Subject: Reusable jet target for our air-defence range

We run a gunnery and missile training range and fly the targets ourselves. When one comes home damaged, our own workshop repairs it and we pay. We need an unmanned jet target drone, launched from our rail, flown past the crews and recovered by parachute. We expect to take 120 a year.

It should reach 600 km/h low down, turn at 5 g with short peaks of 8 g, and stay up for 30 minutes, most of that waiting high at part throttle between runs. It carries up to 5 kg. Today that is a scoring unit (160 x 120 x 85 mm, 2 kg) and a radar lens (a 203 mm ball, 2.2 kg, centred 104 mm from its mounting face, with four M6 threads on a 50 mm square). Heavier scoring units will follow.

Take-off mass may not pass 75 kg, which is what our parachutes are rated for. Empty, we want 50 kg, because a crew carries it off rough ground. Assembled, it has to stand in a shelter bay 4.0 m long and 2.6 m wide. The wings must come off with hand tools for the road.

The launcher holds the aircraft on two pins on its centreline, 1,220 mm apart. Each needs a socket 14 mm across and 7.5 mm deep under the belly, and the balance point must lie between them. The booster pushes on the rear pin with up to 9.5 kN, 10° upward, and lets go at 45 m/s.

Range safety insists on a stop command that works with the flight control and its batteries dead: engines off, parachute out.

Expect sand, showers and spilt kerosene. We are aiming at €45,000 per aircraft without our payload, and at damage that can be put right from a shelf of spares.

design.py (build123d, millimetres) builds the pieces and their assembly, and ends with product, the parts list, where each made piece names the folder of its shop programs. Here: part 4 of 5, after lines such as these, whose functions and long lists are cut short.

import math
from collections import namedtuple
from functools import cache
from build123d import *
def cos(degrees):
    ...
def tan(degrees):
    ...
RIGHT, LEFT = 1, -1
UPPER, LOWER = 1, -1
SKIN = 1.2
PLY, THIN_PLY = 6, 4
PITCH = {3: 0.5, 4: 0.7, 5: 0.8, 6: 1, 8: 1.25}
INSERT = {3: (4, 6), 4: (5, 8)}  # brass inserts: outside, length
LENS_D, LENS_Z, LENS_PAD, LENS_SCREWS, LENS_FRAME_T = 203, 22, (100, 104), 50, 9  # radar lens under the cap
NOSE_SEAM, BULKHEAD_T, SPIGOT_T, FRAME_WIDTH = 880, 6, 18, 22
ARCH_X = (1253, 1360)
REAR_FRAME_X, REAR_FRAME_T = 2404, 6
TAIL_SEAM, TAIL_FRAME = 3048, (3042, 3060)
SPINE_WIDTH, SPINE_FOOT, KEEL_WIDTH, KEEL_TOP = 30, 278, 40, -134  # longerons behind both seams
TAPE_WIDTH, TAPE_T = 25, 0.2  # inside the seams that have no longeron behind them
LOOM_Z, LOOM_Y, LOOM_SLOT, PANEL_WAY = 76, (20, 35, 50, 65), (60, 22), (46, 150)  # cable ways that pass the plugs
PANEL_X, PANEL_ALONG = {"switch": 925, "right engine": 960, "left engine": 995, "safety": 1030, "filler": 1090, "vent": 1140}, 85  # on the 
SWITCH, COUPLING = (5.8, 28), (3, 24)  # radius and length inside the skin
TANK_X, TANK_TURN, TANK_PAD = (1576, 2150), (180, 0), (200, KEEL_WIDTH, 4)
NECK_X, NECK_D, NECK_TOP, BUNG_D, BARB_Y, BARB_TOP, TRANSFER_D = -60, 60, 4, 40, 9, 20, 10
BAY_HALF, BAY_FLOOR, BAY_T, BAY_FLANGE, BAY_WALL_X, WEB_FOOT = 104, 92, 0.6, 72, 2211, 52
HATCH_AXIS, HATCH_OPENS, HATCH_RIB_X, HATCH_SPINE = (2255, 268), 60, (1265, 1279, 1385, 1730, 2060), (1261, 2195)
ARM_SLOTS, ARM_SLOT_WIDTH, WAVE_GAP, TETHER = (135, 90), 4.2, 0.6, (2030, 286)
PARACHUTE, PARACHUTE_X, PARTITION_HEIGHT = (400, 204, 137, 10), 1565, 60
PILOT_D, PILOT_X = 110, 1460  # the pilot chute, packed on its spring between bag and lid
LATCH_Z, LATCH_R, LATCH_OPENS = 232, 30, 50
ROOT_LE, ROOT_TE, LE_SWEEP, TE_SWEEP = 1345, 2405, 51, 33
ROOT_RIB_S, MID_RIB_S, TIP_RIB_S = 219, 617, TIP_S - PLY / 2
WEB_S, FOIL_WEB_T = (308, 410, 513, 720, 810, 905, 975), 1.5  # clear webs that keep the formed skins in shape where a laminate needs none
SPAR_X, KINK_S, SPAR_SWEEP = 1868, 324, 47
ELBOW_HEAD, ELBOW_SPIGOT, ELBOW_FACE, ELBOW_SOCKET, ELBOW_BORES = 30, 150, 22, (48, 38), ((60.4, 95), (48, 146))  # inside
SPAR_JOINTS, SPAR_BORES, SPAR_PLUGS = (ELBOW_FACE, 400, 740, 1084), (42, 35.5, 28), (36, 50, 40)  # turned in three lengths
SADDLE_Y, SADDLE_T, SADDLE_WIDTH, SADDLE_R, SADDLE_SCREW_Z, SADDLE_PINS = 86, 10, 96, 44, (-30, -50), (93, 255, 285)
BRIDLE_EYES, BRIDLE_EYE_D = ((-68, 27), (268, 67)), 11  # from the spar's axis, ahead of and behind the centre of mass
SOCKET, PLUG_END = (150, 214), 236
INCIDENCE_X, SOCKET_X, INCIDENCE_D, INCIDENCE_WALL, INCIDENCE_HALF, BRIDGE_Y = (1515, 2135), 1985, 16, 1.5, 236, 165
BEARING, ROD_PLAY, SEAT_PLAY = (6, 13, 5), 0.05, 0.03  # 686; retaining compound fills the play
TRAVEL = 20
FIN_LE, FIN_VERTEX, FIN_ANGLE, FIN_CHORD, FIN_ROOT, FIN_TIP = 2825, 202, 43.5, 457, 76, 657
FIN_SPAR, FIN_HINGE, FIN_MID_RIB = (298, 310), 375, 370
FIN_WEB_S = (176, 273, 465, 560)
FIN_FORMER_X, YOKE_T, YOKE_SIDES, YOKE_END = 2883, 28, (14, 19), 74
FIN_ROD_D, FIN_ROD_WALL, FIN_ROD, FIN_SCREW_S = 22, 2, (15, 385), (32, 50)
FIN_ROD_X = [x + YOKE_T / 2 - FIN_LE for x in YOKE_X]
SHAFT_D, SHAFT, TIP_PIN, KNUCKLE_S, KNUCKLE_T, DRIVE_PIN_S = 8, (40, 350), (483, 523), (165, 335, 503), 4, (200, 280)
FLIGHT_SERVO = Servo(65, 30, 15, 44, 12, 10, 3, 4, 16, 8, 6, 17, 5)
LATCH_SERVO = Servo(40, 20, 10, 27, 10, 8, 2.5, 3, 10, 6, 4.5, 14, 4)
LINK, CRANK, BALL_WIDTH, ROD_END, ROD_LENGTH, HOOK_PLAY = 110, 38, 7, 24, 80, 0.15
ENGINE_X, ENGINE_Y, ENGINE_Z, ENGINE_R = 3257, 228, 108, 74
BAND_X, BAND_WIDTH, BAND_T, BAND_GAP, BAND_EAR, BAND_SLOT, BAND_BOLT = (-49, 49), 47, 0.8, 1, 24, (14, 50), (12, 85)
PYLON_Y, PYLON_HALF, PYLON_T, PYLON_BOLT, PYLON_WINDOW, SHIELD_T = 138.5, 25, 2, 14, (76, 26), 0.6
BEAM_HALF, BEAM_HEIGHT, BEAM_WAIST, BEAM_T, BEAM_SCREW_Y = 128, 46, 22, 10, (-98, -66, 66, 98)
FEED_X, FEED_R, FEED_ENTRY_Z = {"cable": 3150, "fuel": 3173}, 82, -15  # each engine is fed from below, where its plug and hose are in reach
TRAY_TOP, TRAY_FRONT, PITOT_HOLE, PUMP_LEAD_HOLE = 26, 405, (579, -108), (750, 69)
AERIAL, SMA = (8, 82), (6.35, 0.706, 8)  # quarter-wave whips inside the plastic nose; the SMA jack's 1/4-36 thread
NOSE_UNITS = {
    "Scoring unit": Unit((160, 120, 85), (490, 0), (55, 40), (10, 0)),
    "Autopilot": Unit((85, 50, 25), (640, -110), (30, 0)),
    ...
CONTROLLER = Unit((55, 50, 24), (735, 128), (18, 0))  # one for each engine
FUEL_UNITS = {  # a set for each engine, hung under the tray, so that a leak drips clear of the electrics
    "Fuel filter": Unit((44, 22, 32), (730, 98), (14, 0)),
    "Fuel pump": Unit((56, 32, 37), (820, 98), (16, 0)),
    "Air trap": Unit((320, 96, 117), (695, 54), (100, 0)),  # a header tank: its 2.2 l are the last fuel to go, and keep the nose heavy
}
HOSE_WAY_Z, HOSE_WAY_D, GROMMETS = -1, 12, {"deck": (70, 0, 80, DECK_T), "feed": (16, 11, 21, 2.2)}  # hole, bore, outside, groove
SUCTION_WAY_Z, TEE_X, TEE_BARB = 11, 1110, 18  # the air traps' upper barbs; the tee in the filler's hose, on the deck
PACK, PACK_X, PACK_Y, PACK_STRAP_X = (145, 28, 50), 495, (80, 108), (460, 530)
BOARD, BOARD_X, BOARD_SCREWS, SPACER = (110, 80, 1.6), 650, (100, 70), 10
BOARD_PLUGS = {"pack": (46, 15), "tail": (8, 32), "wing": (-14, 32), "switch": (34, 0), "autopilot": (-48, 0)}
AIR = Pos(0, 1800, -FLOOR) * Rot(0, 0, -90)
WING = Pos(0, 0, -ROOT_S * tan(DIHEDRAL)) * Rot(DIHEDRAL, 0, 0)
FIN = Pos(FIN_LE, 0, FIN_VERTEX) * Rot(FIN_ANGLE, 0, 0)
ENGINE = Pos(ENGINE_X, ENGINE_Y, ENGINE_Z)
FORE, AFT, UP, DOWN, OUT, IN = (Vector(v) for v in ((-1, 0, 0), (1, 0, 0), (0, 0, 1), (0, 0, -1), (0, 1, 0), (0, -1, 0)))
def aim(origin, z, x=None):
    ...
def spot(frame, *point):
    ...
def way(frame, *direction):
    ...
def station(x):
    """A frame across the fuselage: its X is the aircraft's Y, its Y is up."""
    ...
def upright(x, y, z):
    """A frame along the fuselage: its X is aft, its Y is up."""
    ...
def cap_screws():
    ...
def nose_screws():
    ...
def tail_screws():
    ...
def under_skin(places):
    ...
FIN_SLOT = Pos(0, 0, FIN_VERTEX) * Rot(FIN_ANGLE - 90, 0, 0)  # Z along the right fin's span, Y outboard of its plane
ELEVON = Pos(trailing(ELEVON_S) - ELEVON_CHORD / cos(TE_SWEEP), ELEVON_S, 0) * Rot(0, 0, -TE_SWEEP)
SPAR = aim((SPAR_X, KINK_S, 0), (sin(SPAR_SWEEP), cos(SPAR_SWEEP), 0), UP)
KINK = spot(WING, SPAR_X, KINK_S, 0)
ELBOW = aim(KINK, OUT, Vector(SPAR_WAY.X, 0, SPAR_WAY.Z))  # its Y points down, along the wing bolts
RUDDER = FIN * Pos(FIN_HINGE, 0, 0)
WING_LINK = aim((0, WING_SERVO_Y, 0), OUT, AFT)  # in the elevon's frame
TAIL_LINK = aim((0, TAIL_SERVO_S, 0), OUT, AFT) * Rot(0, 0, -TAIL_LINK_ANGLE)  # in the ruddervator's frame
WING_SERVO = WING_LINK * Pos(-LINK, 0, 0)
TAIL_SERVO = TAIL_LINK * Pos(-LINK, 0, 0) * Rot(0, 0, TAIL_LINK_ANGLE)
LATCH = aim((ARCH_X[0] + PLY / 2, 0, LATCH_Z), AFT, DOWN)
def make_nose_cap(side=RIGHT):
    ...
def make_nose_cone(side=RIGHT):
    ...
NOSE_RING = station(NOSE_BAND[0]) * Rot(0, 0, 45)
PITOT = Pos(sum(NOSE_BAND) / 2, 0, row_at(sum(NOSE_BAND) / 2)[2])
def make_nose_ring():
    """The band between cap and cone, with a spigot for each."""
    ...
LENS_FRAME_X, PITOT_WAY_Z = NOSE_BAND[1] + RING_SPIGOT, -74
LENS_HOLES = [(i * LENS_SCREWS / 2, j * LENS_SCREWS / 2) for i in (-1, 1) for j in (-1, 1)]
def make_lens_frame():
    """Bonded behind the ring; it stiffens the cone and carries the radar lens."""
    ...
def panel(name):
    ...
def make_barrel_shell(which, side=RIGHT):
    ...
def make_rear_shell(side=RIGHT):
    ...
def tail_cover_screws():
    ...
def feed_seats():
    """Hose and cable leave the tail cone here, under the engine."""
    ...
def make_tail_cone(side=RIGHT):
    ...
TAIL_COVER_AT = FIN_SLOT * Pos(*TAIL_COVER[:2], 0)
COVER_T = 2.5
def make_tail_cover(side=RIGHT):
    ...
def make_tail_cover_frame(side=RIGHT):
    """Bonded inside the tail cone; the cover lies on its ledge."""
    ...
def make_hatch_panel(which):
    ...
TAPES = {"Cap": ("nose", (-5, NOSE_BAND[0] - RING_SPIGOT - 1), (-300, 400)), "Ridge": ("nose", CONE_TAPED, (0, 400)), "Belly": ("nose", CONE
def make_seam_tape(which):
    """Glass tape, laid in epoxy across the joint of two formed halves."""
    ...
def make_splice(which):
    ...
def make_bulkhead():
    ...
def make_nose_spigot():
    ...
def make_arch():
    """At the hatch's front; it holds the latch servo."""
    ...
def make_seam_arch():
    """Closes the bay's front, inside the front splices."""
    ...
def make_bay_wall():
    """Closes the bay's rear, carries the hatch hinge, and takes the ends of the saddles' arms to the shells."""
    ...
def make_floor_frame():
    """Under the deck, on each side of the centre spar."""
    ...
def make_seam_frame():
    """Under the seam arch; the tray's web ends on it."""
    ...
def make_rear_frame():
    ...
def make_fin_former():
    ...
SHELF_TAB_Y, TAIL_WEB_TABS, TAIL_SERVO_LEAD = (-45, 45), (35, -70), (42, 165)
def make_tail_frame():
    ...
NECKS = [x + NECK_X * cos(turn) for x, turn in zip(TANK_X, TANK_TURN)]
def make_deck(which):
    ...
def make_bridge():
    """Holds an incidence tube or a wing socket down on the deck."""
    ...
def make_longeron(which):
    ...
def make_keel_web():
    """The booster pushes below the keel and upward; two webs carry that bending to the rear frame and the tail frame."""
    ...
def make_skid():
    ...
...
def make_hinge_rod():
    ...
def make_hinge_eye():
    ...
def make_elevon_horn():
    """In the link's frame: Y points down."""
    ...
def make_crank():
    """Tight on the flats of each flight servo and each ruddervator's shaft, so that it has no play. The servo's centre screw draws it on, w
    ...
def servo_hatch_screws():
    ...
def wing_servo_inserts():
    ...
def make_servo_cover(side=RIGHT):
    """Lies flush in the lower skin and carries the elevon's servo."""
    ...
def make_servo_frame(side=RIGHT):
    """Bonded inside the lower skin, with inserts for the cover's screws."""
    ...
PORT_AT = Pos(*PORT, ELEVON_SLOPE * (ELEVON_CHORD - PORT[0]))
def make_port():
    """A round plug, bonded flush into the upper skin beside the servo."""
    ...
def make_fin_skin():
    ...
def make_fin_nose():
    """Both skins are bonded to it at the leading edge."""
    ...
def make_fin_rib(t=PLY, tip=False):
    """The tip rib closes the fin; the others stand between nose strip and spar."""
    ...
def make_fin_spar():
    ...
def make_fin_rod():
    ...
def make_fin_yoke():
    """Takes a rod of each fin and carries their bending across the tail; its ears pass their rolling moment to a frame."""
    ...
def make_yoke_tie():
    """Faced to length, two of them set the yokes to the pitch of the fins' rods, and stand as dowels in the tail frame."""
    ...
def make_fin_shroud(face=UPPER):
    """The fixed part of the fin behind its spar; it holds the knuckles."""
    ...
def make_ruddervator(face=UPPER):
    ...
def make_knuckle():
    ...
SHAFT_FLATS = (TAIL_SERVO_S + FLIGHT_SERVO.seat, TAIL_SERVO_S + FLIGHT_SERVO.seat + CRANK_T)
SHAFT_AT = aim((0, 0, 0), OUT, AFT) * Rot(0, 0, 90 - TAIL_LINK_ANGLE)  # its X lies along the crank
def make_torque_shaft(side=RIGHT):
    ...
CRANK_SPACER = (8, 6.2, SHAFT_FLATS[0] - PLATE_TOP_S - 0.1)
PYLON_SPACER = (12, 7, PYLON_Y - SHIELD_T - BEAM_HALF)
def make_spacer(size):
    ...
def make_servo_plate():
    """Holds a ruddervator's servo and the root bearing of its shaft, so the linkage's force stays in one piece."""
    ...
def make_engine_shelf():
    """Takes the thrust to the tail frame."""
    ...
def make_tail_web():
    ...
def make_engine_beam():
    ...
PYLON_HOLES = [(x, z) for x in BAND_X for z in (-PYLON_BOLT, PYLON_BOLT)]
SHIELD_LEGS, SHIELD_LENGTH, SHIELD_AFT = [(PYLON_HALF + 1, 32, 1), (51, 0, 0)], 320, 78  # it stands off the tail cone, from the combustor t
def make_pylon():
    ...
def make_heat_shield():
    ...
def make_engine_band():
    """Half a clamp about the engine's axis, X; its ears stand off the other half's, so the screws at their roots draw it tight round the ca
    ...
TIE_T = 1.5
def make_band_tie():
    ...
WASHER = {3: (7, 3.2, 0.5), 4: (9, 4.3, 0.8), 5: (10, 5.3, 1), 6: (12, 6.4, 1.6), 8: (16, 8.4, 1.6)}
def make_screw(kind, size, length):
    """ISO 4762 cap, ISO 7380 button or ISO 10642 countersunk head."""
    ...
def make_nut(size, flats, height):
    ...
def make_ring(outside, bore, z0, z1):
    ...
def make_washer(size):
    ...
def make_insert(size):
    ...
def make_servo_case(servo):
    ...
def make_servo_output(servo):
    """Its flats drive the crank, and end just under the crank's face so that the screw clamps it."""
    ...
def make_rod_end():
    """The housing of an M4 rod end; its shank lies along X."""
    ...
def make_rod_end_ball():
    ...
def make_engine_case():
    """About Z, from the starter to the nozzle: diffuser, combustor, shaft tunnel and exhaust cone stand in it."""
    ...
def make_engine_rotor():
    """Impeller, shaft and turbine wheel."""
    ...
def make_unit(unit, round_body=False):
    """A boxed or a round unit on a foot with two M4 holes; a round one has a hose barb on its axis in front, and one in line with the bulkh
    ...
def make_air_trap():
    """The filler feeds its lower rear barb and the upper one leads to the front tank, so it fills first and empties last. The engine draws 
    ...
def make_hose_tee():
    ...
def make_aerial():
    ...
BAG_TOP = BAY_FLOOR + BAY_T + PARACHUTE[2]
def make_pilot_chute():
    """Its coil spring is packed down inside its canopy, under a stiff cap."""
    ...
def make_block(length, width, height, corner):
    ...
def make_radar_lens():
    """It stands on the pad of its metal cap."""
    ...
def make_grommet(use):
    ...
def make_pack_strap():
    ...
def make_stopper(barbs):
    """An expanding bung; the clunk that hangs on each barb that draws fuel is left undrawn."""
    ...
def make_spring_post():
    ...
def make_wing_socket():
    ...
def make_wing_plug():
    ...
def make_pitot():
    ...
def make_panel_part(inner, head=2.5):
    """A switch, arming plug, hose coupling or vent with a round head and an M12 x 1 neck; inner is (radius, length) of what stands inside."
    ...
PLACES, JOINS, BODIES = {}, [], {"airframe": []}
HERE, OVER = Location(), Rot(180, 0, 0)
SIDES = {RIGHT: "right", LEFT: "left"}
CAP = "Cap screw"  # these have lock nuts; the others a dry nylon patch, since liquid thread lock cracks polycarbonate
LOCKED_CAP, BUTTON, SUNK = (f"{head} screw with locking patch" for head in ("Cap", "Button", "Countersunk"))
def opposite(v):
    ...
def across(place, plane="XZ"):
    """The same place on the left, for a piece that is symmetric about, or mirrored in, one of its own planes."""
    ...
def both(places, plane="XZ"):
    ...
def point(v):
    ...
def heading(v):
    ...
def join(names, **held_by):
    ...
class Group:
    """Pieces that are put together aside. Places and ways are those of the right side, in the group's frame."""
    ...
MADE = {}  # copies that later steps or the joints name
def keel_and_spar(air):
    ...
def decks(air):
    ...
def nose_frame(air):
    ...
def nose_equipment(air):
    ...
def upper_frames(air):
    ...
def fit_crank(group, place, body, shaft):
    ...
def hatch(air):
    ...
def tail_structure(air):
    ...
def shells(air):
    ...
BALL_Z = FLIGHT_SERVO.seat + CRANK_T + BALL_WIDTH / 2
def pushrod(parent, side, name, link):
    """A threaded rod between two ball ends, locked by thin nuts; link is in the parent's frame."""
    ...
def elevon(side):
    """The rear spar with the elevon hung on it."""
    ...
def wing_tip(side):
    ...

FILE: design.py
def wing_servo(side):
    group, name = Group("servo cover", side, WING * ELEVON), f"{SIDES[side]} elevon"
    cover = group.fit(f"Servo cover {SIDES[side]}", HERE)
    group.inserts(4, wing_servo_inserts(), cover)
    servo = Group("elevon servo", side, WING * ELEVON)
    MADE[f"{name} servo"] = servo.unit("Flight servo", WING_SERVO, f"{name} crank", turn=Rot(0, 0, 90))
    fit_crank(servo, WING_SERVO, f"{name} crank", MADE[f"{name} servo"][1])
    group.take(servo, UP)
    group.screw(LOCKED_CAP, 4, 10, *(p * Pos(0, 0, FLIGHT_SERVO.flange) for p in wing_servo_inserts()))
    return group


def wing(air, side):
    group, hand, along = Group("wing", side, WING), SIDES[side], way(SPAR, 0, 0, 1)
    spars = [group.fit("Spar elbow", WING.inverse() * ELBOW)]
    for name, held in (("Inner spar", "weld"), ("Middle spar", "glue"), ("Outer spar", "glue")):  # TIG fillet round the ball
        spars.append(group.fit(name, SPAR, **{held: spars[-1]}))
    inboard, ribs = way(WING.inverse(), *IN), []
    for s in sorted((*WEB_S, MID_RIB_S)):
        reach = (s - KINK_S) / cos(SPAR_SWEEP)
        come, travel = (inboard, ELBOW_HEAD + ELBOW_SPIGOT) if s < KINK_S else (along, round(SPAR_JOINTS[-1] - reach) + 40)
        name = f"Wing web {WEB_S.index(s) + 1}" if s in WEB_S else "Mid rib"
        ribs.append(group.fit(name, upright(0, s, 0), come=come, travel=travel, plane="XY", glue=spars[sum(reach > t for t in SPAR_JOINTS)]))
    outer_webs = [ribs.pop() for s in WEB_S if s > RIBLET_S[0]]
    pod, tip = wing_tip(side)
    group.take(pod, along)
    join(tip, glue=spars[3])
    hinge, rear = elevon(side)
    group.take(hinge, DOWN)
    ribs += [tip, *group.fit("Riblet", *(upright((s - RIBLET_S[0]) * tan(TE_SWEEP), s, 0) for s in RIBLET_S), come=UP, plane="XY")]
    ribs.append(group.fit("Root rib", upright(0, ROOT_RIB_S, 0), come=inboard, travel=140, plane="XY"))
    join(rear, glue=ribs)
    group.fit("Wing plug", WING.inverse() * aim((SOCKET_X, 0, 0), OUT), come=inboard, glue=ribs[-1])
    upper, lower = Group("upper skin", side, WING), Group("lower skin", side, WING)
    top = upper.fit(f"Upper wing skin {hand}", HERE, glue=[rear, *ribs, *outer_webs])
    upper.fit("Port", ELEVON * PORT_AT, come=DOWN, glue=top)
    nose_strip = upper.fit("Nose strip", LEADING_EDGE, come=DOWN, glue=top)
    bottom = lower.fit(f"Lower wing skin {hand}", OVER, glue=[rear, top, nose_strip, *ribs, *outer_webs])
    frame = Group("servo frame", side, WING * ELEVON)
    frame.inserts(3, servo_hatch_screws(), frame.fit(f"Servo frame {hand}", HERE, glue=bottom))
    lower.take(frame, UP)
    group.take(upper, UP)
    group.take(lower, DOWN)
    group.take(wing_servo(side), DOWN)
    group.screw(SUNK, 3, 8, *(ELEVON * p * Pos(0, 0, 2.6) for p in servo_hatch_screws()))
    pushrod(group, side, f"{hand} elevon", ELEVON * WING_LINK)
    air.take(group, OUT * side, 220)
    air.screw(BUTTON, 8, 12, *(p if side == RIGHT else across(p) for p in wing_bolts()))


def ruddervator(side):
    name = f"{SIDES[side]} ruddervator"
    group = Group("ruddervator", side, RUDDER)
    shaft = group.fit(f"Torque shaft {SIDES[side]}", SHAFT_AT, body=name, glue=MADE[f"{name} ring"])  # low-strength retaining compound, so the fin still pulls out
    knuckles = [group.fit("Knuckle", aim((0, s, 0), OUT, AFT), travel=SHAFT[1] - s + 10) for s in KNUCKLE_S[:-1]]
    pins = group.fit("Pin 4x35", *(aim((-3, s, 0), AFT) for s in DRIVE_PIN_S), body=name, press=shaft)
    faces = [("A" if face * side > 0 else "B", place) for face, place in ((UPPER, HERE), (LOWER, OVER))]
    tip = Group("tip hinge", side, RUDDER)
    pins.append(tip.fit("Pin 8x40", aim((0, TIP_PIN[0], 0), OUT), body=name))
    knuckles.append(tip.fit("Knuckle", aim((0, KNUCKLE_S[-1], 0), OUT, AFT)))
    halves = []
    for kind, place in faces:
        if halves:
            group.take(tip, DOWN)
        halves.append(group.fit(f"Ruddervator half {kind}", place, body=name, glue=[shaft, *pins]))
    shrouds = [group.fit(f"Fin shroud half {kind}", place, glue=knuckles) for kind, place in faces]
    for a, b in (halves, shrouds):
        join(a, glue=b)
    group.fit("Crank", SHAFT_AT * Pos(0, 0, sum(SHAFT_FLATS) / 2), come=IN, body=name, press=shaft)
    group.fit("Crank spacer", SHAFT_AT * Pos(0, 0, SHAFT_FLATS[0] - CRANK_SPACER[2]), come=IN, body=name, glue=shaft)
    return group, shrouds


def fin(air, side):
    group = Group("fin", side, FIN)
    ribs = [group.fit("Fin rib", upright(0, FIN_ROOT + PLY / 2, 0))]
    rods = group.fit("Fin rod", *(aim((x, 0, 0), OUT, UP) for x in FIN_ROD_X), travel=80, glue=ribs[0])
    for s in sorted((*FIN_WEB_S, FIN_MID_RIB)):
        if s < FIN_ROD[1]:
            ribs.append(group.fit("Fin web" if s in FIN_WEB_S else "Fin rib", upright(0, s, 0), come=OUT, travel=FIN_ROD[1] - s + 10, glue=rods))
    spar = group.fit("Fin spar", HERE, come=AFT, plane="XY", glue=ribs)
    ribs += group.fit("Fin web", *(upright(0, s, 0) for s in FIN_WEB_S if s > FIN_ROD[1]), come=FORE, glue=spar)
    ribs.append(group.fit("Fin nose", HERE, come=FORE, plane="XY", glue=ribs))
    ribs.append(group.fit("Fin tip rib", upright(0, FIN_TIP - PLY / 2, 0), come=OUT, glue=[spar, ribs[-1]]))
    skins = [group.fit("Fin skin", Pos(0, (FIN_ROOT + FIN_TIP) / 2, 0) * place, glue=[spar, *ribs]) for place in (HERE, OVER)]
    join(skins[0], glue=skins[1])
    surface, shrouds = ruddervator(side)
    group.take(surface, AFT)
    join(spar, glue=shrouds)
    root = Group("fin root", side, FIN)
    root.steps = air.steps
    root.take(group, OUT, 150)
    root.screw(LOCKED_CAP, 5, 35, *(Pos(FIN_ROD_X[1], s, YOKE_SIDES[0]) for s in FIN_SCREW_S))
    pushrod(root, side, f"{SIDES[side]} ruddervator", Pos(FIN_HINGE, 0, 0) * TAIL_LINK)


def tail_cone(air):
    cone, halves = Group("tail cone"), []
    for side, hand in SIDES.items():
        half, frame = Group("tail cone", side), Group("cover frame", side)
        halves.append(half.fit(f"Tail cone {hand}", HERE))
        holder = frame.fit(f"Tail cover frame {hand}", TAIL_COVER_AT, glue=halves[-1])
        frame.inserts(3, [p * Pos(0, 0, -COVER_T - 0.3) for p in tail_cover_screws()], holder)
        half.take(frame, way(FIN_SLOT, 0, 0, -1), 30)
        half.fit("Feed grommet", *(p * Pos(0, 0, -SKIN / 2 - 0.2) for p in feed_seats()), travel=15, snap=halves[-1])
        half.fit(f"Tail cover {hand}", TAIL_COVER_AT)
        half.screw(SUNK, 3, 8, *tail_cover_screws())
        cone.take(half, OUT * side)
    join(halves[0], glue=halves[1])
    cone.fit("Tail tape", HERE, come=FORE, travel=560, glue=halves)
    air.take(cone, AFT, 320)
    air.screw(BUTTON, 4, 10, *both(tail_screws()))


def engine(air, side):
    mount, hand = Group("engine", side, ENGINE), SIDES[side]
    mount.steps = air.steps
    face = lambda y, x=0, z=0: aim((x, y - ENGINE_Y, z), OUT, AFT)
    mount.fit("Pylon spacer", *(face(BEAM_HALF, x, z) for x, z in PYLON_HOLES))
    mount.fit("Heat shield", face(PYLON_Y - SHIELD_T, SHIELD_AFT))
    cradle = Group("pylon", side, ENGINE)
    pylon = cradle.fit("Pylon", face(PYLON_Y))
    cradle.fit("Engine band", *(Pos(x, 0, 0) * Rot(90, 0, 0) for x in BAND_X), come=OUT, weld=pylon)  # TIG, along both legs
    mount.take(cradle, OUT)
    mount.screw(BUTTON, 6, 25, *(face(PYLON_Y + PYLON_T, x, z) for x, z in PYLON_HOLES))
    MADE[f"{hand} engine"] = mount.unit("Turbojet", aim((0, 0, 0), AFT, DOWN), f"{hand} rotor", OUT, 160, ("case", "rotor"))
    mount.fit("Engine band", *(Pos(x, 0, 0) * Rot(-90, 0, 0) for x in BAND_X), travel=90)
    ear = ENGINE_Y + BAND_GAP + BAND_T
    mount.fit("Band tie", *(face(ear + TIE_T / 2, 0, k * BAND_BOLT[1]) for k in (-1, 1)))
    bolts = [(x + i * BAND_BOLT[0], k * BAND_BOLT[1]) for x in BAND_X for i in (-1, 1) for k in (-1, 1)]
    mount.screw(CAP, 4, 12, *(face(ear + TIE_T, x, z) for x, z in bolts))
    mount.nut(4, *(face(2 * ENGINE_Y - ear, x, z) * OVER for x, z in bolts))


def nose(air):
    cone, cap = Group("nose cone"), Group("nose cap")
    ring = cone.fit("Nose ring", NOSE_RING)
    cone.inserts(4, both(under_skin(cap_screws())), ring)
    cone.fit("Pitot tube", PITOT, come=DOWN, glue=ring)
    frame = cone.fit("Lens frame", station(LENS_FRAME_X + LENS_FRAME_T / 2), glue=ring)
    halves = [cone.fit(f"Nose cone {hand}", HERE, come=OUT * side, travel=230, glue=[ring, frame]) for side, hand in SIDES.items()]
    for which, inward in (("Ridge", DOWN), ("Belly", UP)):
        cone.fit(f"{which} tape", HERE, come=[inward * 20, AFT * 500], glue=halves)
    cone.fit("Radar lens", aim((LENS_FRAME_X, 0, LENS_Z), FORE, OUT), travel=100)
    cone.screw(LOCKED_CAP, 6, 20, *(aim((LENS_FRAME_X + LENS_FRAME_T, y, LENS_Z + z), AFT) for y, z in LENS_HOLES), washer=True)
    tips = [cap.fit(f"Nose cap {hand}", HERE, come=OUT * side) for side, hand in SIDES.items()]
    for a, b in (halves, tips):
        join(a, glue=b)
    cap.fit("Cap tape", HERE, come=AFT, travel=330, glue=tips)
    air.take(cone, FORE, 480)
    air.screw(BUTTON, 4, 10, *both(nose_screws()))
    air.take(cap, FORE)
    air.screw(BUTTON, 4, 10, *both(cap_screws()))


def build():
    air = Group("aircraft")
    for stage in (keel_and_spar, decks, nose_frame, upper_frames, hatch, tail_structure, shells):
        stage(air)
    for side in SIDES:
        wing(air, side)
        fin(air, side)
    tail_cone(air)
    for side in SIDES:
        engine(air, side)
    nose_equipment(air)
    nose(air)
    return air.steps


def copies(name, piece):
    return [AIR * place * piece for place in PLACES[name]]


# ---- Harness and hoses

def run(d, finish, *route):
    """A cable along straights between the points, with round corners."""
    route = [Vector(p) for p in route]
    ways = [(b - a).normalized() for a, b in zip(route, route[1:])]
    through = [(route[0], ways[0])]
    for k, corner in enumerate(route[1:-1]):
        room = min((corner - route[k]).length * (0.48 if k else 0.95), (route[k + 2] - corner).length * (0.48 if k < len(route) - 3 else 0.95), 15 * d)
        through += [(corner - ways[k] * room, ways[k]), (corner + ways[k + 1] * room, ways[k + 1])]
    through.append((route[-1], ways[-1]))
    return {"d": d, "finish": finish, "through": [["airframe", point(p), heading(w)] for p, w in through]}


def lane(y, x1, x0=NOSE_SEAM - 60):
    """Straight through the holes in the frames."""
    return [(x0, y, LOOM_Z), (x1, y, LOOM_Z)]


def rise(x, y, z, top):
    return [(x, y, z), (x, y, top)]


def on_board(plug, side, top):
    x, y = BOARD_PLUGS[plug]
    return rise(BOARD_X + x, side * y, TRAY_TOP + SPACER + BOARD[2], top)


def on_unit(unit, dx, dy, top, side=RIGHT):
    return rise(unit.at[0] + dx, side * (unit.at[1] + dy), TRAY_TOP + unit.size[2], top)


def barb(name, end):
    """The tip of a round unit's barb, and a point in line with it."""
    (length, width, height), (x, y), *_ = FUEL_UNITS[name]
    return lambda reach=0: Vector(x + end.X * (length / 2 + 10 + reach), y, HOSE_WAY_Z if end == AFT else TRAY_TOP - PLY - height + width / 2)


def feed(name, y, z):
    """From the body, out through its grommet and up to the engine."""
    seat = feed_seats()[list(FEED_X).index(name)]
    return [(TAIL_FRAME[1] + 20, y, z), spot(seat, 0, 0, -45), spot(seat, 0, 0, 40), (FEED_X[name], ENGINE_Y, FEED_ENTRY_Z - 45), (FEED_X[name], ENGINE_Y, ENGINE_Z - FEED_R)]

def harness():
    """Hoses are wired onto their barbs. The pitot's runs back under the tray and up through it to the autopilot."""
    power, signal, heatproof, hose, cord = "red rubber", "black rubber", "black silicone", "#d8d08a plastic", "#d8d0b0 fabric"
    latch, tail, engines, wings = LOOM_Y
    scoring, autopilot, radio, antenna, receiver = NOSE_UNITS.values()
    pack_lead = lambda k, top, side=RIGHT: rise(PACK_X + PACK[0] / 2 - 15, side * PACK_Y[k], TRAY_TOP + PACK[2], top)
    hose_z, suction_y, pressure_y, vent_y, past_wall, bag_end = WEB_FOOT - 5.5, 35, 50, 66, REAR_FRAME_X + 400, PARACHUTE_X + PARACHUTE[0] / 2
    inside = lambda name, depth: spot(panel(name), 0, 0, -depth)
    to_panel = lambda name, y: [(NOSE_SEAM - 70, y, PANEL_WAY[1]), (PANEL_X[name] - 22, y, PANEL_WAY[1]), inside(name, 62), inside(name, SWITCH[1])]
    neck = lambda k, x, y, top=hose_z: rise(NECKS[k] + x * BARB_Y, y * BARB_Y, BARB_TOP, top)
    lanyard = run(4, cord, (bag_end, 8, 180), (bag_end + 330, 8, 180), (bag_end + 330, 28, 120), (TETHER[0], 28, 120), (TETHER[0], 28, TETHER[1]), (TETHER[0], SPINE_WIDTH / 2, TETHER[1]))
    lanyard["through"][-1][0] = "hatch"
    cables = [
        lanyard,
        run(6, cord, (PILOT_X + PILOT_D / 2, 0, BAG_TOP + 9), *rise(PARACHUTE_X + 60, 0, BAG_TOP, BAG_TOP + 9)[::-1]),
        run(4, power, *on_board("switch", RIGHT, 120), *to_panel("switch", 71)),
        run(6, power, *pack_lead(1, 125), (640, 63, PANEL_WAY[1] + 12), *to_panel("right engine", 63)),
        run(6, power, *on_unit(CONTROLLER, -18, 0, 112), *to_panel("right engine", 55)),
        run(6, power, *pack_lead(1, 125, LEFT), (640, -40, 195), (740, 47, 190), *to_panel("left engine", 47)),
        run(6, power, *on_unit(CONTROLLER, -18, 0, 112, LEFT), *to_panel("left engine", 39)),
        run(4, power, *on_unit(receiver, 0, 15, 118), (740, 31, 125), *to_panel("safety", 31)),
        run(4, power, *on_unit(scoring, 65, 20, 165), *to_panel("safety", 24)),
        run(4, power, *on_board("autopilot", RIGHT, 80), *on_unit(autopilot, -32, 0, 80)[::-1]),
        run(4, signal, *on_unit(autopilot, 32, 2, 150), *on_unit(radio, -20, -10, 150)[::-1]),
        run(3, signal, *on_unit(autopilot, -20, 15, 175), *on_unit(antenna, -10, -15, 175)[::-1]),
        run(3, signal, *on_unit(autopilot, -8, 15, 150), *on_unit(scoring, 65, -40, 150)[::-1]),
        run(3, signal, *on_unit(autopilot, 20, 10, 140), *on_unit(receiver, 20, -10, 140)[::-1]),
        run(3, signal, *on_unit(receiver, -15, -15, 160), (730, -latch, 130), *lane(-latch, ARCH_X[0] - 150), spot(LATCH, 20, 0, -80), spot(LATCH, 20, 0, -LATCH_SERVO.below)),
        run(4, hose, spot(PITOT, 0, 0, 17), (PITOT.position.X, 0, PITOT_WAY_Z), (LENS_FRAME_X + 50, 0, PITOT_WAY_Z), (TRIM_X + 30, PITOT_HOLE[1], -50), (*PITOT_HOLE, -30), (*PITOT_HOLE, TRAY_TOP + 15), (598, PITOT_HOLE[1], TRAY_TOP + 15)),
        run(8, hose, inside("vent", COUPLING[1]), inside("vent", 70), (PANEL_X["vent"] + 20, 85, hose_z), (ARCH_X[0] - 30, vent_y, hose_z), (NECKS[1] - 90, vent_y, hose_z), (NECKS[1] - 45, vent_y, hose_z + 15), *neck(1, 0, 1, hose_z + 15)[::-1]),
        run(TRANSFER_D + 4, hose, *neck(1, 0, -1, LOOM_Z), *neck(0, 1, -1, LOOM_Z)[::-1]),
        run(8, hose, inside("filler", COUPLING[1]), inside("filler", 110), *rise(TEE_X, 0, HOSE_WAY_Z + TEE_BARB, LOOM_Z + 10)[::-1]),
    ]
    for side in SIDES:
        side_run = lambda d, finish, *route: cables.append(run(d, finish, *(opposite(Vector(p)) if side == LEFT else p for p in route)))
        in_wing = lambda s: spot(WING, lead_x(s), s, 0)
        wing_servo_foot = lambda reach: spot(WING * ELEVON * WING_SERVO, LINK + WING_LEAD, 0, -FLIGHT_SERVO.below - reach)
        trap_in, trap_out, filter_in, filter_out, pump_in, pump_out = (barb(name, end) for name, end in (("Air trap", AFT), ("Air trap", FORE), ("Fuel filter", FORE), ("Fuel filter", AFT), ("Fuel pump", FORE), ("Fuel pump", AFT)))
        side_run(5, power, *pack_lead(0, 120), *on_board("pack", RIGHT, 120)[::-1])
        side_run(4, power, *on_board("tail", RIGHT, LOOM_Z), *lane(tail, REAR_FRAME_X + 400), (TAIL_FRAME[0] - 60, *TAIL_SERVO_LEAD), (spot(RUDDER * TAIL_SERVO, -FLIGHT_SERVO.nose, 0, 0).X, *TAIL_SERVO_LEAD))
        side_run(4, power, *on_board("wing", RIGHT, LOOM_Z + 10), (700, wings, LOOM_Z + 10), *lane(wings, SOCKET_X - 45), (SOCKET_X, SADDLE_Y + 25, LOOM_Z), (SOCKET_X, SADDLE_Y + 25, 0), (SOCKET_X, SOCKET[0], 0))
        side_run(4, power, (SOCKET_X, PLUG_END, 0), (SOCKET_X, LEAD_BENDS[0], 0), in_wing(LEAD_BENDS[1]), in_wing(MID_RIB_S + 50), wing_servo_foot(60), wing_servo_foot(0))
        cables.append(run(3, signal, *on_unit(receiver, 35, 5 * side, 115 - 15 * side), *on_unit(CONTROLLER, -18, -16, 115 - 15 * side, side)[::-1]))
        side_run(3, power, (PUMP_LEAD_HOLE[0], CONTROLLER.at[1] - CONTROLLER.size[1] / 2, TRAY_TOP + 16), (*PUMP_LEAD_HOLE, TRAY_TOP + 16), (*PUMP_LEAD_HOLE, 4), pump_in(4) + Vector(0, -10, 5), pump_in(-10) + Vector(0, -10, 5))
        side_run(7, heatproof, *on_unit(CONTROLLER, 5, -8, 98), (785, engines, LOOM_Z), *lane(engines, past_wall, NOSE_SEAM - 30), *feed("cable", 90, 30))
        side_run(8, hose, *neck(0, -1, 1), (NECKS[0] - 90, suction_y, hose_z), (NOSE_SEAM + 100, suction_y, hose_z), *(trap_in(reach) + UP * (SUCTION_WAY_Z - HOSE_WAY_Z) for reach in (60, 0)))
        side_run(8, hose, (TEE_X, TEE_BARB, HOSE_WAY_Z), (TEE_X, trap_in().Y, HOSE_WAY_Z), trap_in())
        side_run(8, hose, trap_out(), trap_out(32), (trap_out(32).X, filter_in().Y, filter_in().Z), filter_in())
        side_run(8, hose, filter_out(), pump_in())
        side_run(8, hose, pump_out(), pump_out(70), (NOSE_SEAM + 130, pressure_y, hose_z), (past_wall, pressure_y, hose_z), *feed("fuel", 70, 15))
        for (x, z), y, top in zip(BRIDLE_EYES, (SADDLE_Y - 10, 60), (190, 205)):
            side_run(6, cord, (bag_end, y, top), *rise(SPAR_X + x, SADDLE_Y - 10, top, KINK.Z + z), *((SPAR_X + x, SADDLE_Y + dy, KINK.Z + z) for dy in (-2, 9)))
    return cables


# ---- Materials, bought parts and joints

RED, OLIVE, NAVY, YELLOW, PALE, BROWN = "#a03a30", "#6b6b5c", "#2d3160", "#c8962c", "#aab0c8", "#7d4a44"
HANDED = lambda *names: [f"{name} {hand}" for name in names for hand in SIDES.values()]
HALVES = lambda name: [f"{name} half {kind}" for kind in "AB"]
MATERIALS = [
    ("PC", f"{RED} plastic", [*HANDED("Nose cap", "Nose cone", "Tail cone"), "Fin skin"]),
    ("PC", "clear #5c2a22 plastic", HANDED("Forward shell", "Centre shell", "Rear shell", "Upper wing skin", "Lower wing skin")),
    ("PC", "clear #5c2a22 plastic", ["Front splice", "Rear splice", "Nose strip", "Fin web", *(f"Wing web {k + 1}" for k in range(len(WEB_S)))]),
    ("PC", f"{OLIVE} plastic", ["Front hatch panel", "Main hatch panel"]),
    ("PC", f"{NAVY} plastic", ["Inner pod shell", "Outer pod shell"]),
    ("PETG", f"{RED} plastic", ["Nose ring"]),
    ("PA12", f"{YELLOW} plastic", HANDED("Tail cover")),
    ("PA12", f"{BROWN} plastic", [*HANDED("Tail cover frame", "Servo cover", "Servo frame"), "Port", "Hinge block"]),
    ("HDPE", f"{BROWN} plastic", ["Tank", "Skid"]),
    ("plywood", f"{BROWN} paint", ["Lens frame", "Bulkhead", "Nose spigot", "Bay partition", "Arch", "Seam arch", "Bay wall", "Floor frame", "Seam frame", "Rear frame", "Fin former", "Tail frame", "Front deck", "Rear deck", "Bridge", "Hatch rib", "Nose tray", "Tray web",
                                   "Root rib", "Mid rib", "Tip rib", "Riblet", "Rear spar", "Pod former", "Fin rib", "Engine shelf", "Tail web", "Keel web"]),
    ("plywood", f"{PALE} paint", ["Fin tip rib"]),
    ("spruce", f"{BROWN} paint", ["Keel", "Front spine", "Rear spine", "Hatch spine", "Fin spar", "Fin nose"]),
    ("spruce", f"{YELLOW} paint", HANDED("Upper elevon half", "Lower elevon half")),
    ("spruce", f"{OLIVE} paint", HALVES("Fin shroud")),
    ("spruce", f"{PALE} paint", HALVES("Ruddervator")),
    ("aluminium 6061-T6", f"{BROWN} paint", ["Centre spar", "Spar elbow", "Inner spar", "Middle spar", "Outer spar", "Incidence tube"]),
    ("aluminium 6061-T6", "aluminium", ["Backing plate", "Saddle", "Hinge eye", "Elevon horn", "Hinge rod", "Fin yoke", "Yoke tie", "Servo plate", "Engine beam", "Latch hook", "Crank spacer"]),
    ("aluminium 7075-T6", "aluminium", ["Launch shoe", "Fin rod", "Hatch arm"]),
    ("aluminium 5052-H32", f"{BROWN} paint", ["Parachute bay"]),
    ("aluminium 5052-H32", f"{RED} paint", ["Heat shield"]),
    ("mild steel S235", "zinc steel", ["Trim plate"]),
    ("stainless steel 304", "stainless steel", ["Tank strap", "Pylon", "Engine band", "Band tie", "Pylon spacer", "Hatch spring"]),
    ("alloy steel 42CrMo4", "steel", ["Crank", *HANDED("Torque shaft")]),
    ("phosphor bronze", "bronze", ["Knuckle"]),
    ("FR4", "green", ["Power board"]),
]
STANDARDS = {CAP: "ISO4762", LOCKED_CAP: "ISO4762", BUTTON: "ISO7380", SUNK: "ISO10642", "Washer": "ISO7089", "Wave washer": "DIN137", "Lock nut": "ISO10511", "Thin nut": "ISO4035", "Pin": "ISO2338"}


def thread(d, start, end, male=False, pitch=None):
    return {"male": male, "d": d, "pitch": pitch or PITCH[d], "from": list(start), "to": list(end)}


def bought(name, finish, material, grams, *threads, **more):
    return {"bought": name, "finish": finish, "material": material, "grams": grams, **({"threads": list(threads)} if threads else {}), **more}


def catalogue():
    pieces = {name: {"folder": name.lower().replace(" ", "_"), "material": material, "finish": finish} for material, finish, names in MATERIALS for name in names}
    for name in PLACES:
        kind, _, size = name.rpartition(" ")
        if kind in STANDARDS:
            pieces[name] = {"bought": f"{STANDARDS[kind]} {size}"}
    pieces.update({f"Insert M{size}": {"bought": f"INSERT M{size}x{length}"} for size, (_, length) in INSERT.items()})
    pieces.update({"Panel nut M12": {"bought": "ISO4035 M12x1"}, "Pushrod": {"bought": f"ROD M4x{ROD_LENGTH}"}, "Bearing outer ring": {"bought": "BEARING 686"}, "Bearing inner ring": {"bought": "BEARING 686"}})
    for name, servo, sold_as, grams in (("Flight servo", FLIGHT_SERVO, "brushless servo actuator 12 V, 6 N m rated, 10 N m peak, 300:1 steel gears, magnetic encoder, sealed", 260),
                                        ("Latch servo", LATCH_SERVO, "brushless servo actuator 12 V, 2.5 N m rated, 4 N m peak, steel gears, magnetic encoder", 80)):
        top = servo.seat + servo.arm - 0.2
        pieces[f"{name} case"] = bought(sold_as, "black plastic", "aluminium", grams - servo.shaft + 2)
        pieces[f"{name} output"] = bought(sold_as, "steel", "steel", servo.shaft - 2, thread(servo.screw, (0, 0, top), (0, 0, top - 10.8)))
    engine = "turbojet engine 390 N, 98000 rpm, with starter motor, igniter, valves, speed encoder and exhaust thermocouple"
    pieces.update({"Turbojet case": bought(engine, f"{PALE} paint", "stainless steel", 3100), "Turbojet rotor": bought(engine, "steel", "steel", 550)})
    pieces.update({"Rod end housing": bought("rod end M4 female", "steel", "steel", 7, thread(4, (ROD_END, 0, 0), (ROD_END - 13, 0, 0))), "Rod end ball": bought("rod end M4 female", "steel", "steel", 2)})
    for name, sold_as, grams in (("Scoring unit", "miss-distance indicator with transmitter and its own protected battery", 2000), ("Autopilot", "autopilot 5 V 3 W with inertial, air-data and satellite sensors", 150),
                                 ("Radio", "command and telemetry radio 5 V 4 W", 90), ("Satellite antenna", "active GNSS antenna 5 V 0.1 W", 60),
                                 ("Safety receiver", "flight-termination receiver with its own protected 11.1 V 1 Ah battery", 260), ("Engine controller", "turbine control unit 11.1 V 20 A", 90),
                                 ("Air trap", "header tank 2.2 l for kerosene, with a bubble-free pick-up at its centre and a dip tube for filling", 210), ("Fuel filter", "in-line kerosene filter with cock", 45), ("Fuel pump", "brushless gear pump 11.1 V 40 W, 1.4 l/min", 150)):
        (_, _, height), _, (dx, dy), jack = {**NOSE_UNITS, **FUEL_UNITS, "Engine controller": CONTROLLER}[name]
        sma = [thread(SMA[0], (*jack, height), (*jack, height + SMA[2]), True, SMA[1])] if jack else []
        pieces[name] = bought(sold_as, f"{BROWN} plastic", "aluminium", grams, *(thread(4, (k * dx, k * dy, 0), (k * dx, k * dy, 8)) for k in (-1, 1)), *sma)
    pieces.update({f"{which} tape": bought(f"glass tape {TAPE_WIDTH} wide, laid in epoxy", "white fabric", "fabric", grams, flexible=True) for which, grams in zip(TAPES, (7, 4, 4, 11))})
    neck = thread(12, (0, 0, 0), (0, 0, -10), True, 1)
    pieces.update({
        "Threaded bush M4": bought("knurled brass bush M4x8, for bonding into wood", "brass", "brass", 0.6, thread(4, (0, 0, 0), (0, 0, -INSERT[4][1]))),
        "Battery pack": bought("lithium polymer battery 11.1 V 5 Ah with protection and thermistor", "blue plastic", "ABS", 400),
        "Battery strap": bought("hook-and-loop strap 25 x 300", "black fabric", "fabric", 8, flexible=True),
        "Board spacer": bought(f"hexagon spacer M3x{SPACER}, tapped through", "brass", "brass", 1.6, thread(3, (0, 0, 0), (0, 0, SPACER))),
        "Parachute": bought("recovery parachute for 75 kg, hard-packed in its bag", "#d9742a fabric", "fabric", 3000),
        "Pilot chute": bought("spring-loaded pilot chute 0.8 m, 160 N when packed", "#d9742a fabric", "fabric", 250),
        "Aerial": bought("quarter-wave whip aerial, SMA", "black rubber", "ABS", 9, thread(SMA[0], (0, 0, 0), (0, 0, SMA[2] - 2), pitch=SMA[1])),
        "Arming plug": bought("sealed panel socket M12x1, 4 poles 16 A, with screw-on bridging plug", "red plastic", "PA6", 22, neck),
        "Tank stopper": bought("fuel tank stopper 40 mm, a 6 and a 10 mm barb, with clunk", "black rubber", "rubber FKM", 60),
        "Feed stopper": bought("fuel tank stopper 40 mm, two 6 and a 10 mm barb, with clunks", "black rubber", "rubber FKM", 80),
        "Pitot tube": bought("pitot-static tube 6 mm on an 8 mm mast", "aluminium", "aluminium", 14),
        "Master switch": bought("sealed latching panel switch 12 mm, 24 V 2 A", "black plastic", "stainless steel", 14, neck),
        "Filler coupling": bought("panel hose coupling M12x1 with valve, 6 mm barb", "aluminium", "aluminium", 9, neck),
        "Hose tee": bought("block tee with three 6 mm barbs", "aluminium", "aluminium", 7),
        "Tank vent": bought("open panel vent M12x1 with gauze, 6 mm barb", "aluminium", "aluminium", 7, neck),
        "Tank pad": bought("self-adhesive rubber pad 200 x 40 x 4", "black rubber", "rubber NBR", 42),
        "Deck plug": bought("blind grommet for a 70 mm hole", f"{BROWN} rubber", "rubber NBR", 16),
        "Feed grommet": bought("split grommet for a 16 mm hole, bore 11", "black rubber", "rubber FKM", 2),
        "Radar lens": bought("Luneburg lens reflector 8 inch, X band, four M6 inserts in its cap", "white plastic", "PS", 2200, *(thread(6, (x, y, 0), (x, y, 12)) for x, y in LENS_HOLES)),
        "Wing socket": bought("blind-mate socket 16 mm, 4 poles 10 A, keyed", "black plastic", "PA6", 14),
        "Wing plug": bought("blind-mate plug 16 mm, 4 poles 10 A, keyed", "black plastic", "PA6", 8),
        "Spring post": bought("spring anchor post M5, with groove and head", "stainless steel", "stainless steel", 9, thread(5, (0, 0, 0), (0, 0, -15), True)),
    })
    return pieces


def hinge(name, on, moves, place, side=RIGHT, **more):
    """About a place's Z; on the left, the mirror image of the same move."""
    place = place if side == RIGHT else across(place, "XY")
    return {"name": name, "type": "hinge", "on": on, "moves": moves, "at": point(place.position), "axis": heading(way(place, 0, 0, 1)), **more}


def mechanism():
    """Each control surface is the follower of a parallelogram whose crank is on the servo."""
    joints, loops, drives = [], [], []
    for side, hand in SIDES.items():
        for surface, link in (("elevon", WING * ELEVON * WING_LINK), ("ruddervator", RUDDER * TAIL_LINK)):
            name = f"{hand} {surface}"
            joints += [hinge(name, "airframe", f"{name} crank", link * Pos(-LINK, 0, FLIGHT_SERVO.seat), side, range=[-TRAVEL, TRAVEL]),
                       hinge(f"{name} pushrod", f"{name} crank", f"{name} pushrod", link * Pos(-LINK, CRANK, BALL_Z), side),
                       hinge(f"{name} hinge", "airframe", name, link * Pos(0, 0, FLIGHT_SERVO.seat), side)]
            pin = hinge("", "", "", link * Pos(0, CRANK, BALL_Z), side)
            loops.append({"between": [f"{name} pushrod", name], "at": pin["at"], "axis": pin["axis"]})
            drives.append({"joint": name, "by": MADE[f"{name} servo"], "rated": 6, "peak": 10, "speed": 300})
        joints.append(hinge(f"{hand} engine", "airframe", f"{hand} rotor", aim((ENGINE_X, side * ENGINE_Y, ENGINE_Z), AFT)))
        drives.append({"joint": f"{hand} engine", "by": MADE[f"{hand} engine"], "rated": 11, "peak": 13, "speed": 98000 * 6})  # the turbine's work on the compressor; what drives the aircraft is 390 N of thrust
    # Unlatched, the pilot chute throws the lid up with 127 N m against 4 of weight, jumps clear and draws the bag out; the spring keeps the arms up.
    # At the stop the air stream turns the lid out of the arms' slots, and it comes down on its lanyard; the joint ends at the stop
    joints += [hinge("latch", "airframe", "latch hook", LATCH, range=[0, LATCH_OPENS]),
               hinge("hatch", "airframe", "hatch", aim((HATCH_AXIS[0], 0, HATCH_AXIS[1]), OUT), range=[0, HATCH_OPENS], after={"latch": LATCH_OPENS}, holds_by=[MADE["hook"], MADE["latch pin"]])]
    drives.append({"joint": "latch", "by": MADE["latch servo"], "rated": 2.5, "peak": 4, "speed": 300})
    return joints, loops, drives


def controls(pitch=0, roll=0, yaw=0, spool=0):
    moves = {}
    for side, hand in SIDES.items():
        moves.update({f"{hand} elevon": pitch + side * roll, f"{hand} ruddervator": pitch + side * yaw, f"{hand} engine": spool})
    return moves


if __name__ == "__main__":
    order = build()
    assembly = Compound(children=[
        *copies("Nose cap right", make_nose_cap(RIGHT)),  # Nose cap right
        *copies("Nose cap left", make_nose_cap(LEFT)),  # Nose cap left
        *copies("Nose cone right", make_nose_cone(RIGHT)),  # Nose cone right
        *copies("Nose cone left", make_nose_cone(LEFT)),  # Nose cone left
        *copies("Rear shell right", make_rear_shell(RIGHT)),  # Rear shell right
        *copies("Rear shell left", make_rear_shell(LEFT)),  # Rear shell left
        *copies("Tail cone right", make_tail_cone(RIGHT)),  # Tail cone right
        *copies("Tail cone left", make_tail_cone(LEFT)),  # Tail cone left
        *copies("Tail cover right", make_tail_cover(RIGHT)),  # Tail cover right
        *copies("Tail cover left", make_tail_cover(LEFT)),  # Tail cover left
        *copies("Tail cover frame right", make_tail_cover_frame(RIGHT)),  # Tail cover frame right
        *copies("Tail cover frame left", make_tail_cover_frame(LEFT)),  # Tail cover frame left
        *copies("Servo cover right", make_servo_cover(RIGHT)),  # Servo cover right
        *copies("Servo cover left", make_servo_cover(LEFT)),  # Servo cover left
        *copies("Servo frame right", make_servo_frame(RIGHT)),  # Servo frame right
        *copies("Servo frame left", make_servo_frame(LEFT)),  # Servo frame left
        *copies("Torque shaft right", make_torque_shaft(RIGHT)),  # Torque shaft right
        *copies("Torque shaft left", make_torque_shaft(LEFT)),  # Torque shaft left
        *copies("Forward shell right", make_barrel_shell("Forward", RIGHT)),  # Forward shell right
        *copies("Forward shell left", make_barrel_shell("Forward", LEFT)),  # Forward shell left
        *copies("Centre shell right", make_barrel_shell("Centre", RIGHT)),  # Centre shell right
        *copies("Centre shell left", make_barrel_shell("Centre", LEFT)),  # Centre shell left
        *copies("Upper wing skin right", make_wing_skin(UPPER, RIGHT)),  # Upper wing skin right
        *copies("Upper wing skin left", make_wing_skin(UPPER, LEFT)),  # Upper wing skin left
        *copies("Lower wing skin right", make_wing_skin(LOWER, RIGHT)),  # Lower wing skin right
        *copies("Lower wing skin left", make_wing_skin(LOWER, LEFT)),  # Lower wing skin left
        *copies("Front hatch panel", make_hatch_panel("Front")),  # Front hatch panel
        *copies("Main hatch panel", make_hatch_panel("Main")),  # Main hatch panel
        *copies("Nose ring", make_nose_ring()),  # Nose ring
        *copies("Lens frame", make_lens_frame()),  # Lens frame
        *copies("Bay partition", make_bay_partition()),  # Bay partition
        *copies("Bulkhead", make_bulkhead()),  # Bulkhead
        *copies("Nose spigot", make_nose_spigot()),  # Nose spigot
        *copies("Arch", make_arch()),  # Arch
        *copies("Seam arch", make_seam_arch()),  # Seam arch
        *copies("Bay wall", make_bay_wall()),  # Bay wall
        *copies("Floor frame", make_floor_frame()),  # Floor frame
        *copies("Seam frame", make_seam_frame()),  # Seam frame
        *copies("Front splice", make_splice("Front")),  # Front splice
        *copies("Rear splice", make_splice("Rear")),  # Rear splice
        *copies("Rear frame", make_rear_frame()),  # Rear frame
        *copies("Fin former", make_fin_former()),  # Fin former
        *copies("Tail frame", make_tail_frame()),  # Tail frame
        *copies("Bridge", make_bridge()),  # Bridge
        *copies("Skid", make_skid()),  # Skid
        *copies("Launch shoe", make_launch_shoe()),  # Launch shoe
        *copies("Backing plate", make_backing_plate()),  # Backing plate
        *copies("Tank", make_tank()),  # Tank
        *copies("Tank strap", make_tank_strap()),  # Tank strap
        *copies("Parachute bay", make_parachute_bay()),  # Parachute bay
        *copies("Hatch rib", make_hatch_rib()),  # Hatch rib
        *copies("Hatch arm", make_hatch_arm()),  # Hatch arm
        *copies("Hinge block", make_hinge_block()),  # Hinge block
        *copies("Hatch spring", make_hatch_spring()),  # Hatch spring
        *copies("Latch hook", make_latch_hook()),  # Latch hook
        *copies("Nose tray", make_nose_tray()),  # Nose tray
        *copies("Tray web", make_tray_web()),  # Tray web
        *copies("Trim plate", make_trim_plate()),  # Trim plate
        *copies("Power board", make_power_board()),  # Power board
        *copies("Front deck", make_deck("front")),  # Front deck
        *copies("Rear deck", make_deck("rear")),  # Rear deck
        *copies("Keel", make_longeron("keel")),  # Keel
        *copies("Keel web", make_keel_web()),  # Keel web
        *copies("Front spine", make_longeron("front")),  # Front spine
        *copies("Rear spine", make_longeron("rear")),  # Rear spine
        *copies("Hatch spine", make_longeron("hatch")),  # Hatch spine
        *copies("Centre spar", make_centre_spar()),  # Centre spar
        *copies("Incidence tube", make_incidence_tube()),  # Incidence tube
        *copies("Saddle", make_saddle()),  # Saddle
        *copies("Spar elbow", make_spar_elbow()),  # Spar elbow
        *copies("Inner spar", make_spar(0)),  # Inner spar
        *copies("Middle spar", make_spar(1)),  # Middle spar
        *copies("Outer spar", make_spar(2)),  # Outer spar
        *copies("Root rib", make_root_rib()),  # Root rib
        *copies("Mid rib", make_wing_rib(MID_RIB_S, THIN_PLY)),  # Mid rib
        *copies("Wing web 1", make_wing_web(0)),  # Wing web 1
        *copies("Wing web 2", make_wing_web(1)),  # Wing web 2
        *copies("Wing web 3", make_wing_web(2)),  # Wing web 3
        *copies("Wing web 4", make_wing_web(3)),  # Wing web 4
        *copies("Wing web 5", make_wing_web(4)),  # Wing web 5
        *copies("Wing web 6", make_wing_web(5)),  # Wing web 6
        *copies("Wing web 7", make_wing_web(6)),  # Wing web 7
        *copies("Nose strip", make_nose_strip()),  # Nose strip
        *copies("Tip rib", make_tip_rib()),  # Tip rib
        *copies("Riblet", make_riblet()),  # Riblet
        *copies("Rear spar", make_rear_spar()),  # Rear spar
        *copies("Pod former", make_pod_former()),  # Pod former
        *copies("Hinge rod", make_hinge_rod()),  # Hinge rod
        *copies("Hinge eye", make_hinge_eye()),  # Hinge eye
        *copies("Elevon horn", make_elevon_horn()),  # Elevon horn
        *copies("Crank", make_crank()),  # Crank
        *copies("Port", make_port()),  # Port
        *copies("Inner pod shell", make_pod_shell(inner=True)),  # Inner pod shell
        *copies("Outer pod shell", make_pod_shell()),  # Outer pod shell
        *copies("Fin shroud half A", make_fin_shroud(UPPER)),  # Fin shroud half A
        *copies("Fin shroud half B", make_fin_shroud(LOWER)),  # Fin shroud half B
        *copies("Ruddervator half A", make_ruddervator(UPPER)),  # Ruddervator half A
        *copies("Ruddervator half B", make_ruddervator(LOWER)),  # Ruddervator half B
        *copies("Upper elevon half right", make_elevon(UPPER, RIGHT)),  # Upper elevon half right
        *copies("Upper elevon half left", make_elevon(UPPER, LEFT)),  # Upper elevon half left
        *copies("Lower elevon half right", make_elevon(LOWER, RIGHT)),  # Lower elevon half right
        *copies("Lower elevon half left", make_elevon(LOWER, LEFT)),  # Lower elevon half left
        *copies("Fin skin", make_fin_skin()),  # Fin skin
        *copies("Fin rib", make_fin_rib()),  # Fin rib
        *copies("Fin web", make_fin_rib(FOIL_WEB_T)),  # Fin web
        *copies("Fin tip rib", make_fin_rib(tip=True)),  # Fin tip rib
        *copies("Fin nose", make_fin_nose()),  # Fin nose
        *copies("Fin spar", make_fin_spar()),  # Fin spar
        *copies("Fin rod", make_fin_rod()),  # Fin rod
        *copies("Fin yoke", make_fin_yoke()),  # Fin yoke
        *copies("Yoke tie", make_yoke_tie()),  # Yoke tie
        *copies("Knuckle", make_knuckle()),  # Knuckle
        *copies("Servo plate", make_servo_plate()),  # Servo plate
        *copies("Engine shelf", make_engine_shelf()),  # Engine shelf
        *copies("Tail web", make_tail_web()),  # Tail web
        *copies("Engine beam", make_engine_beam()),  # Engine beam
        *copies("Pylon", make_pylon()),  # Pylon
        *copies("Heat shield", make_heat_shield()),  # Heat shield
        *copies("Engine band", make_engine_band()),  # Engine band
        *copies("Band tie", make_band_tie()),  # Band tie
        *copies("Crank spacer", make_spacer(CRANK_SPACER)),  # Crank spacer
        *copies("Pylon spacer", make_spacer(PYLON_SPACER)),  # Pylon spacer
        *copies("Turbojet case", make_engine_case()),  # Turbojet case
        *copies("Turbojet rotor", make_engine_rotor()),  # Turbojet rotor
        *copies("Flight servo case", make_servo_case(FLIGHT_SERVO)),  # Flight servo case
        *copies("Flight servo output", make_servo_output(FLIGHT_SERVO)),  # Flight servo output
        *copies("Latch servo case", make_servo_case(LATCH_SERVO)),  # Latch servo case
        *copies("Latch servo output", make_servo_output(LATCH_SERVO)),  # Latch servo output
        *copies("Rod end housing", make_rod_end()),  # Rod end housing
        *copies("Rod end ball", make_rod_end_ball()),  # Rod end ball
        *copies("Pushrod", make_tube(4, 0, -ROD_LENGTH, 0)),  # Pushrod
        *copies("Bearing outer ring", make_ring(BEARING[1], 8.3, 0, BEARING[2])),  # Bearing outer ring
        *copies("Bearing inner ring", make_ring(8.2, BEARING[0], 0, BEARING[2])),  # Bearing inner ring
        *copies("Scoring unit", make_unit(NOSE_UNITS["Scoring unit"])),  # Scoring unit
        *copies("Autopilot", make_unit(NOSE_UNITS["Autopilot"])),  # Autopilot
        *copies("Radio", make_unit(NOSE_UNITS["Radio"])),  # Radio
        *copies("Satellite antenna", make_unit(NOSE_UNITS["Satellite antenna"])),  # Satellite antenna
        *copies("Safety receiver", make_unit(NOSE_UNITS["Safety receiver"])),  # Safety receiver
        *copies("Engine controller", make_unit(CONTROLLER)),  # Engine controller
        *copies("Air trap", make_air_trap()),  # Air trap
        *copies("Hose tee", make_hose_tee()),  # Hose tee
        *copies("Fuel filter", make_unit(FUEL_UNITS["Fuel filter"], round_body=True)),  # Fuel filter
        *copies("Fuel pump", make_unit(FUEL_UNITS["Fuel pump"], round_body=True)),  # Fuel pump
        *copies("Battery pack", make_block(*PACK, 3)),  # Battery pack
        *copies("Battery strap", make_pack_strap()),  # Battery strap
        *copies("Parachute", make_block(*PARACHUTE)),  # Parachute
        *copies("Pilot chute", make_pilot_chute()),  # Pilot chute
        *copies("Aerial", make_aerial()),  # Aerial
        *copies("Tank stopper", make_stopper(2)),  # Tank stopper
        *copies("Feed stopper", make_stopper(3)),  # Feed stopper
        *copies("Pitot tube", make_pitot()),  # Pitot tube
        *copies("Master switch", make_panel_part(SWITCH)),  # Master switch

        *copies("Arming plug", make_panel_part(SWITCH, head=12)),  # Arming plug
        *copies("Filler coupling", make_panel_part(COUPLING)),  # Filler coupling
        *copies("Tank vent", make_panel_part(COUPLING)),  # Tank vent
        *copies("Radar lens", make_radar_lens()),  # Radar lens
        *copies("Tank pad", make_block(*TANK_PAD, 0.5)),  # Tank pad
        *copies("Deck plug", make_grommet("deck")),  # Deck plug
        *copies("Feed grommet", make_grommet("feed")),  # Feed grommet
        *copies("Cap tape", make_seam_tape("Cap")),  # Cap tape
        *copies("Ridge tape", make_seam_tape("Ridge")),  # Ridge tape
        *copies("Belly tape", make_seam_tape("Belly")),  # Belly tape
        *copies("Tail tape", make_seam_tape("Tail")),  # Tail tape
        *copies("Threaded bush M4", make_insert(4)),  # Threaded bush M4
        *copies("Wing socket", make_wing_socket()),  # Wing socket
        *copies("Wing plug", make_wing_plug()),  # Wing plug
        *copies("Spring post", make_spring_post()),  # Spring post
        *copies("Board spacer", make_nut(3, 5.5, SPACER)),  # Board spacer
        *copies("Panel nut M12", make_nut(12, 18, 6)),  # Panel nut M12
        *copies("Button screw with locking patch M3x6", make_screw("ISO7380", 3, 6)),  # Button screw with locking patch M3x6
        *copies("Button screw with locking patch M3x10", make_screw("ISO7380", 3, 10)),  # Button screw with locking patch M3x10
        *copies("Button screw with locking patch M4x10", make_screw("ISO7380", 4, 10)),  # Button screw with locking patch M4x10
        *copies("Button screw with locking patch M4x12", make_screw("ISO7380", 4, 12)),  # Button screw with locking patch M4x12
        *copies("Button screw with locking patch M4x16", make_screw("ISO7380", 4, 16)),  # Button screw with locking patch M4x16
        *copies("Button screw with locking patch M6x25", make_screw("ISO7380", 6, 25)),  # Button screw with locking patch M6x25
        *copies("Button screw with locking patch M8x12", make_screw("ISO7380", 8, 12)),  # Button screw with locking patch M8x12
        *copies("Cap screw M3x14", make_screw("ISO4762", 3, 14)),  # Cap screw M3x14
        *copies("Cap screw M4x12", make_screw("ISO4762", 4, 12)),  # Cap screw M4x12
        *copies("Cap screw M4x45", make_screw("ISO4762", 4, 45)),  # Cap screw M4x45
        *copies("Cap screw M8x110", make_screw("ISO4762", 8, 110)),  # Cap screw M8x110
        *copies("Cap screw with locking patch M3x12", make_screw("ISO4762", 3, 12)),  # Cap screw with locking patch M3x12
        *copies("Cap screw with locking patch M4x10", make_screw("ISO4762", 4, 10)),  # Cap screw with locking patch M4x10
        *copies("Cap screw with locking patch M4x12", make_screw("ISO4762", 4, 12)),  # Cap screw with locking patch M4x12
        *copies("Cap screw with locking patch M4x30", make_screw("ISO4762", 4, 30)),  # Cap screw with locking patch M4x30
        *copies("Cap screw with locking patch M5x16", make_screw("ISO4762", 5, 16)),  # Cap screw with locking patch M5x16
        *copies("Cap screw with locking patch M5x35", make_screw("ISO4762", 5, 35)),  # Cap screw with locking patch M5x35
        *copies("Cap screw with locking patch M6x20", make_screw("ISO4762", 6, 20)),  # Cap screw with locking patch M6x20
        *copies("Cap screw with locking patch M6x25", make_screw("ISO4762", 6, 25)),  # Cap screw with locking patch M6x25
        *copies("Cap screw with locking patch M6x30", make_screw("ISO4762", 6, 30)),  # Cap screw with locking patch M6x30
        *copies("Countersunk screw with locking patch M3x8", make_screw("ISO10642", 3, 8)),  # Countersunk screw with locking patch M3x8
        *copies("Countersunk screw with locking patch M4x25", make_screw("ISO10642", 4, 25)),  # Countersunk screw with locking patch M4x25
        *copies("Insert M3", make_insert(3)),  # Insert M3
        *copies("Insert M4", make_insert(4)),  # Insert M4
        *copies("Lock nut M3", make_nut(3, 5.5, 4)),  # Lock nut M3
        *copies("Lock nut M4", make_nut(4, 7, 5)),  # Lock nut M4
        *copies("Lock nut M5", make_nut(5, 8, 6.2)),  # Lock nut M5
        *copies("Lock nut M8", make_nut(8, 13, 9.2)),  # Lock nut M8
        *copies("Pin 4x35", make_tube(4, 0, 0, 35)),  # Pin 4x35
        *copies("Pin 5x20", make_tube(5, 0, 0, 20)),  # Pin 5x20
        *copies("Pin 5x40", make_tube(5, 0, 0, 40)),  # Pin 5x40
        *copies("Pin 6x12", make_tube(6, 0, 0, 12)),  # Pin 6x12
        *copies("Pin 6x40", make_tube(6, 0, 0, 40)),  # Pin 6x40
        *copies("Pin 8x40", make_tube(8, 0, 0, 40)),  # Pin 8x40
        *copies("Thin nut M4", make_nut(4, 7, 2)),  # Thin nut M4
        *copies("Washer M3", make_washer(3)),  # Washer M3
        *copies("Washer M4", make_washer(4)),  # Washer M4
        *copies("Washer M5", make_washer(5)),  # Washer M5
        *copies("Washer M6", make_washer(6)),  # Washer M6
        *copies("Washer M8", make_washer(8)),  # Washer M8
        *copies("Wave washer M4", make_ring(*WASHER[4][:2], 0, 0.5)),  # Wave washer M4
    ])
    joints, loops, drives = mechanism()
    product = {
        "name": "Hadaf-1 twin-jet target drone",
        "yearly": 120,
        "pieces": catalogue(),
        "bodies": BODIES,
        "joins": JOINS,
        "joints": joints,
        "loops": loops,
        "drives": drives,
        "stops": [{"joint": "hatch", "at": HATCH_OPENS, "between": [MADE["arms"][0], MADE["stop pin"]]}],
        "springs": [{"copy": "Hatch spring-1", "from": ["airframe", point(spring_ends()[0])], "to": ["hatch", point(spring_ends()[1])]}],
        "tools": [{"on": MADE["tray"], "at": point((*NOSE_UNITS["Scoring unit"].at, TRAY_TOP)), "payload_kg": 5}],
        "balances": True,  # it flies: the centre of mass lies at station 1835 at take-off, 1810 with the rear tank empty, 1835 with both empty and 1870 when the engines draw air, always ahead of the neutral point at 1990
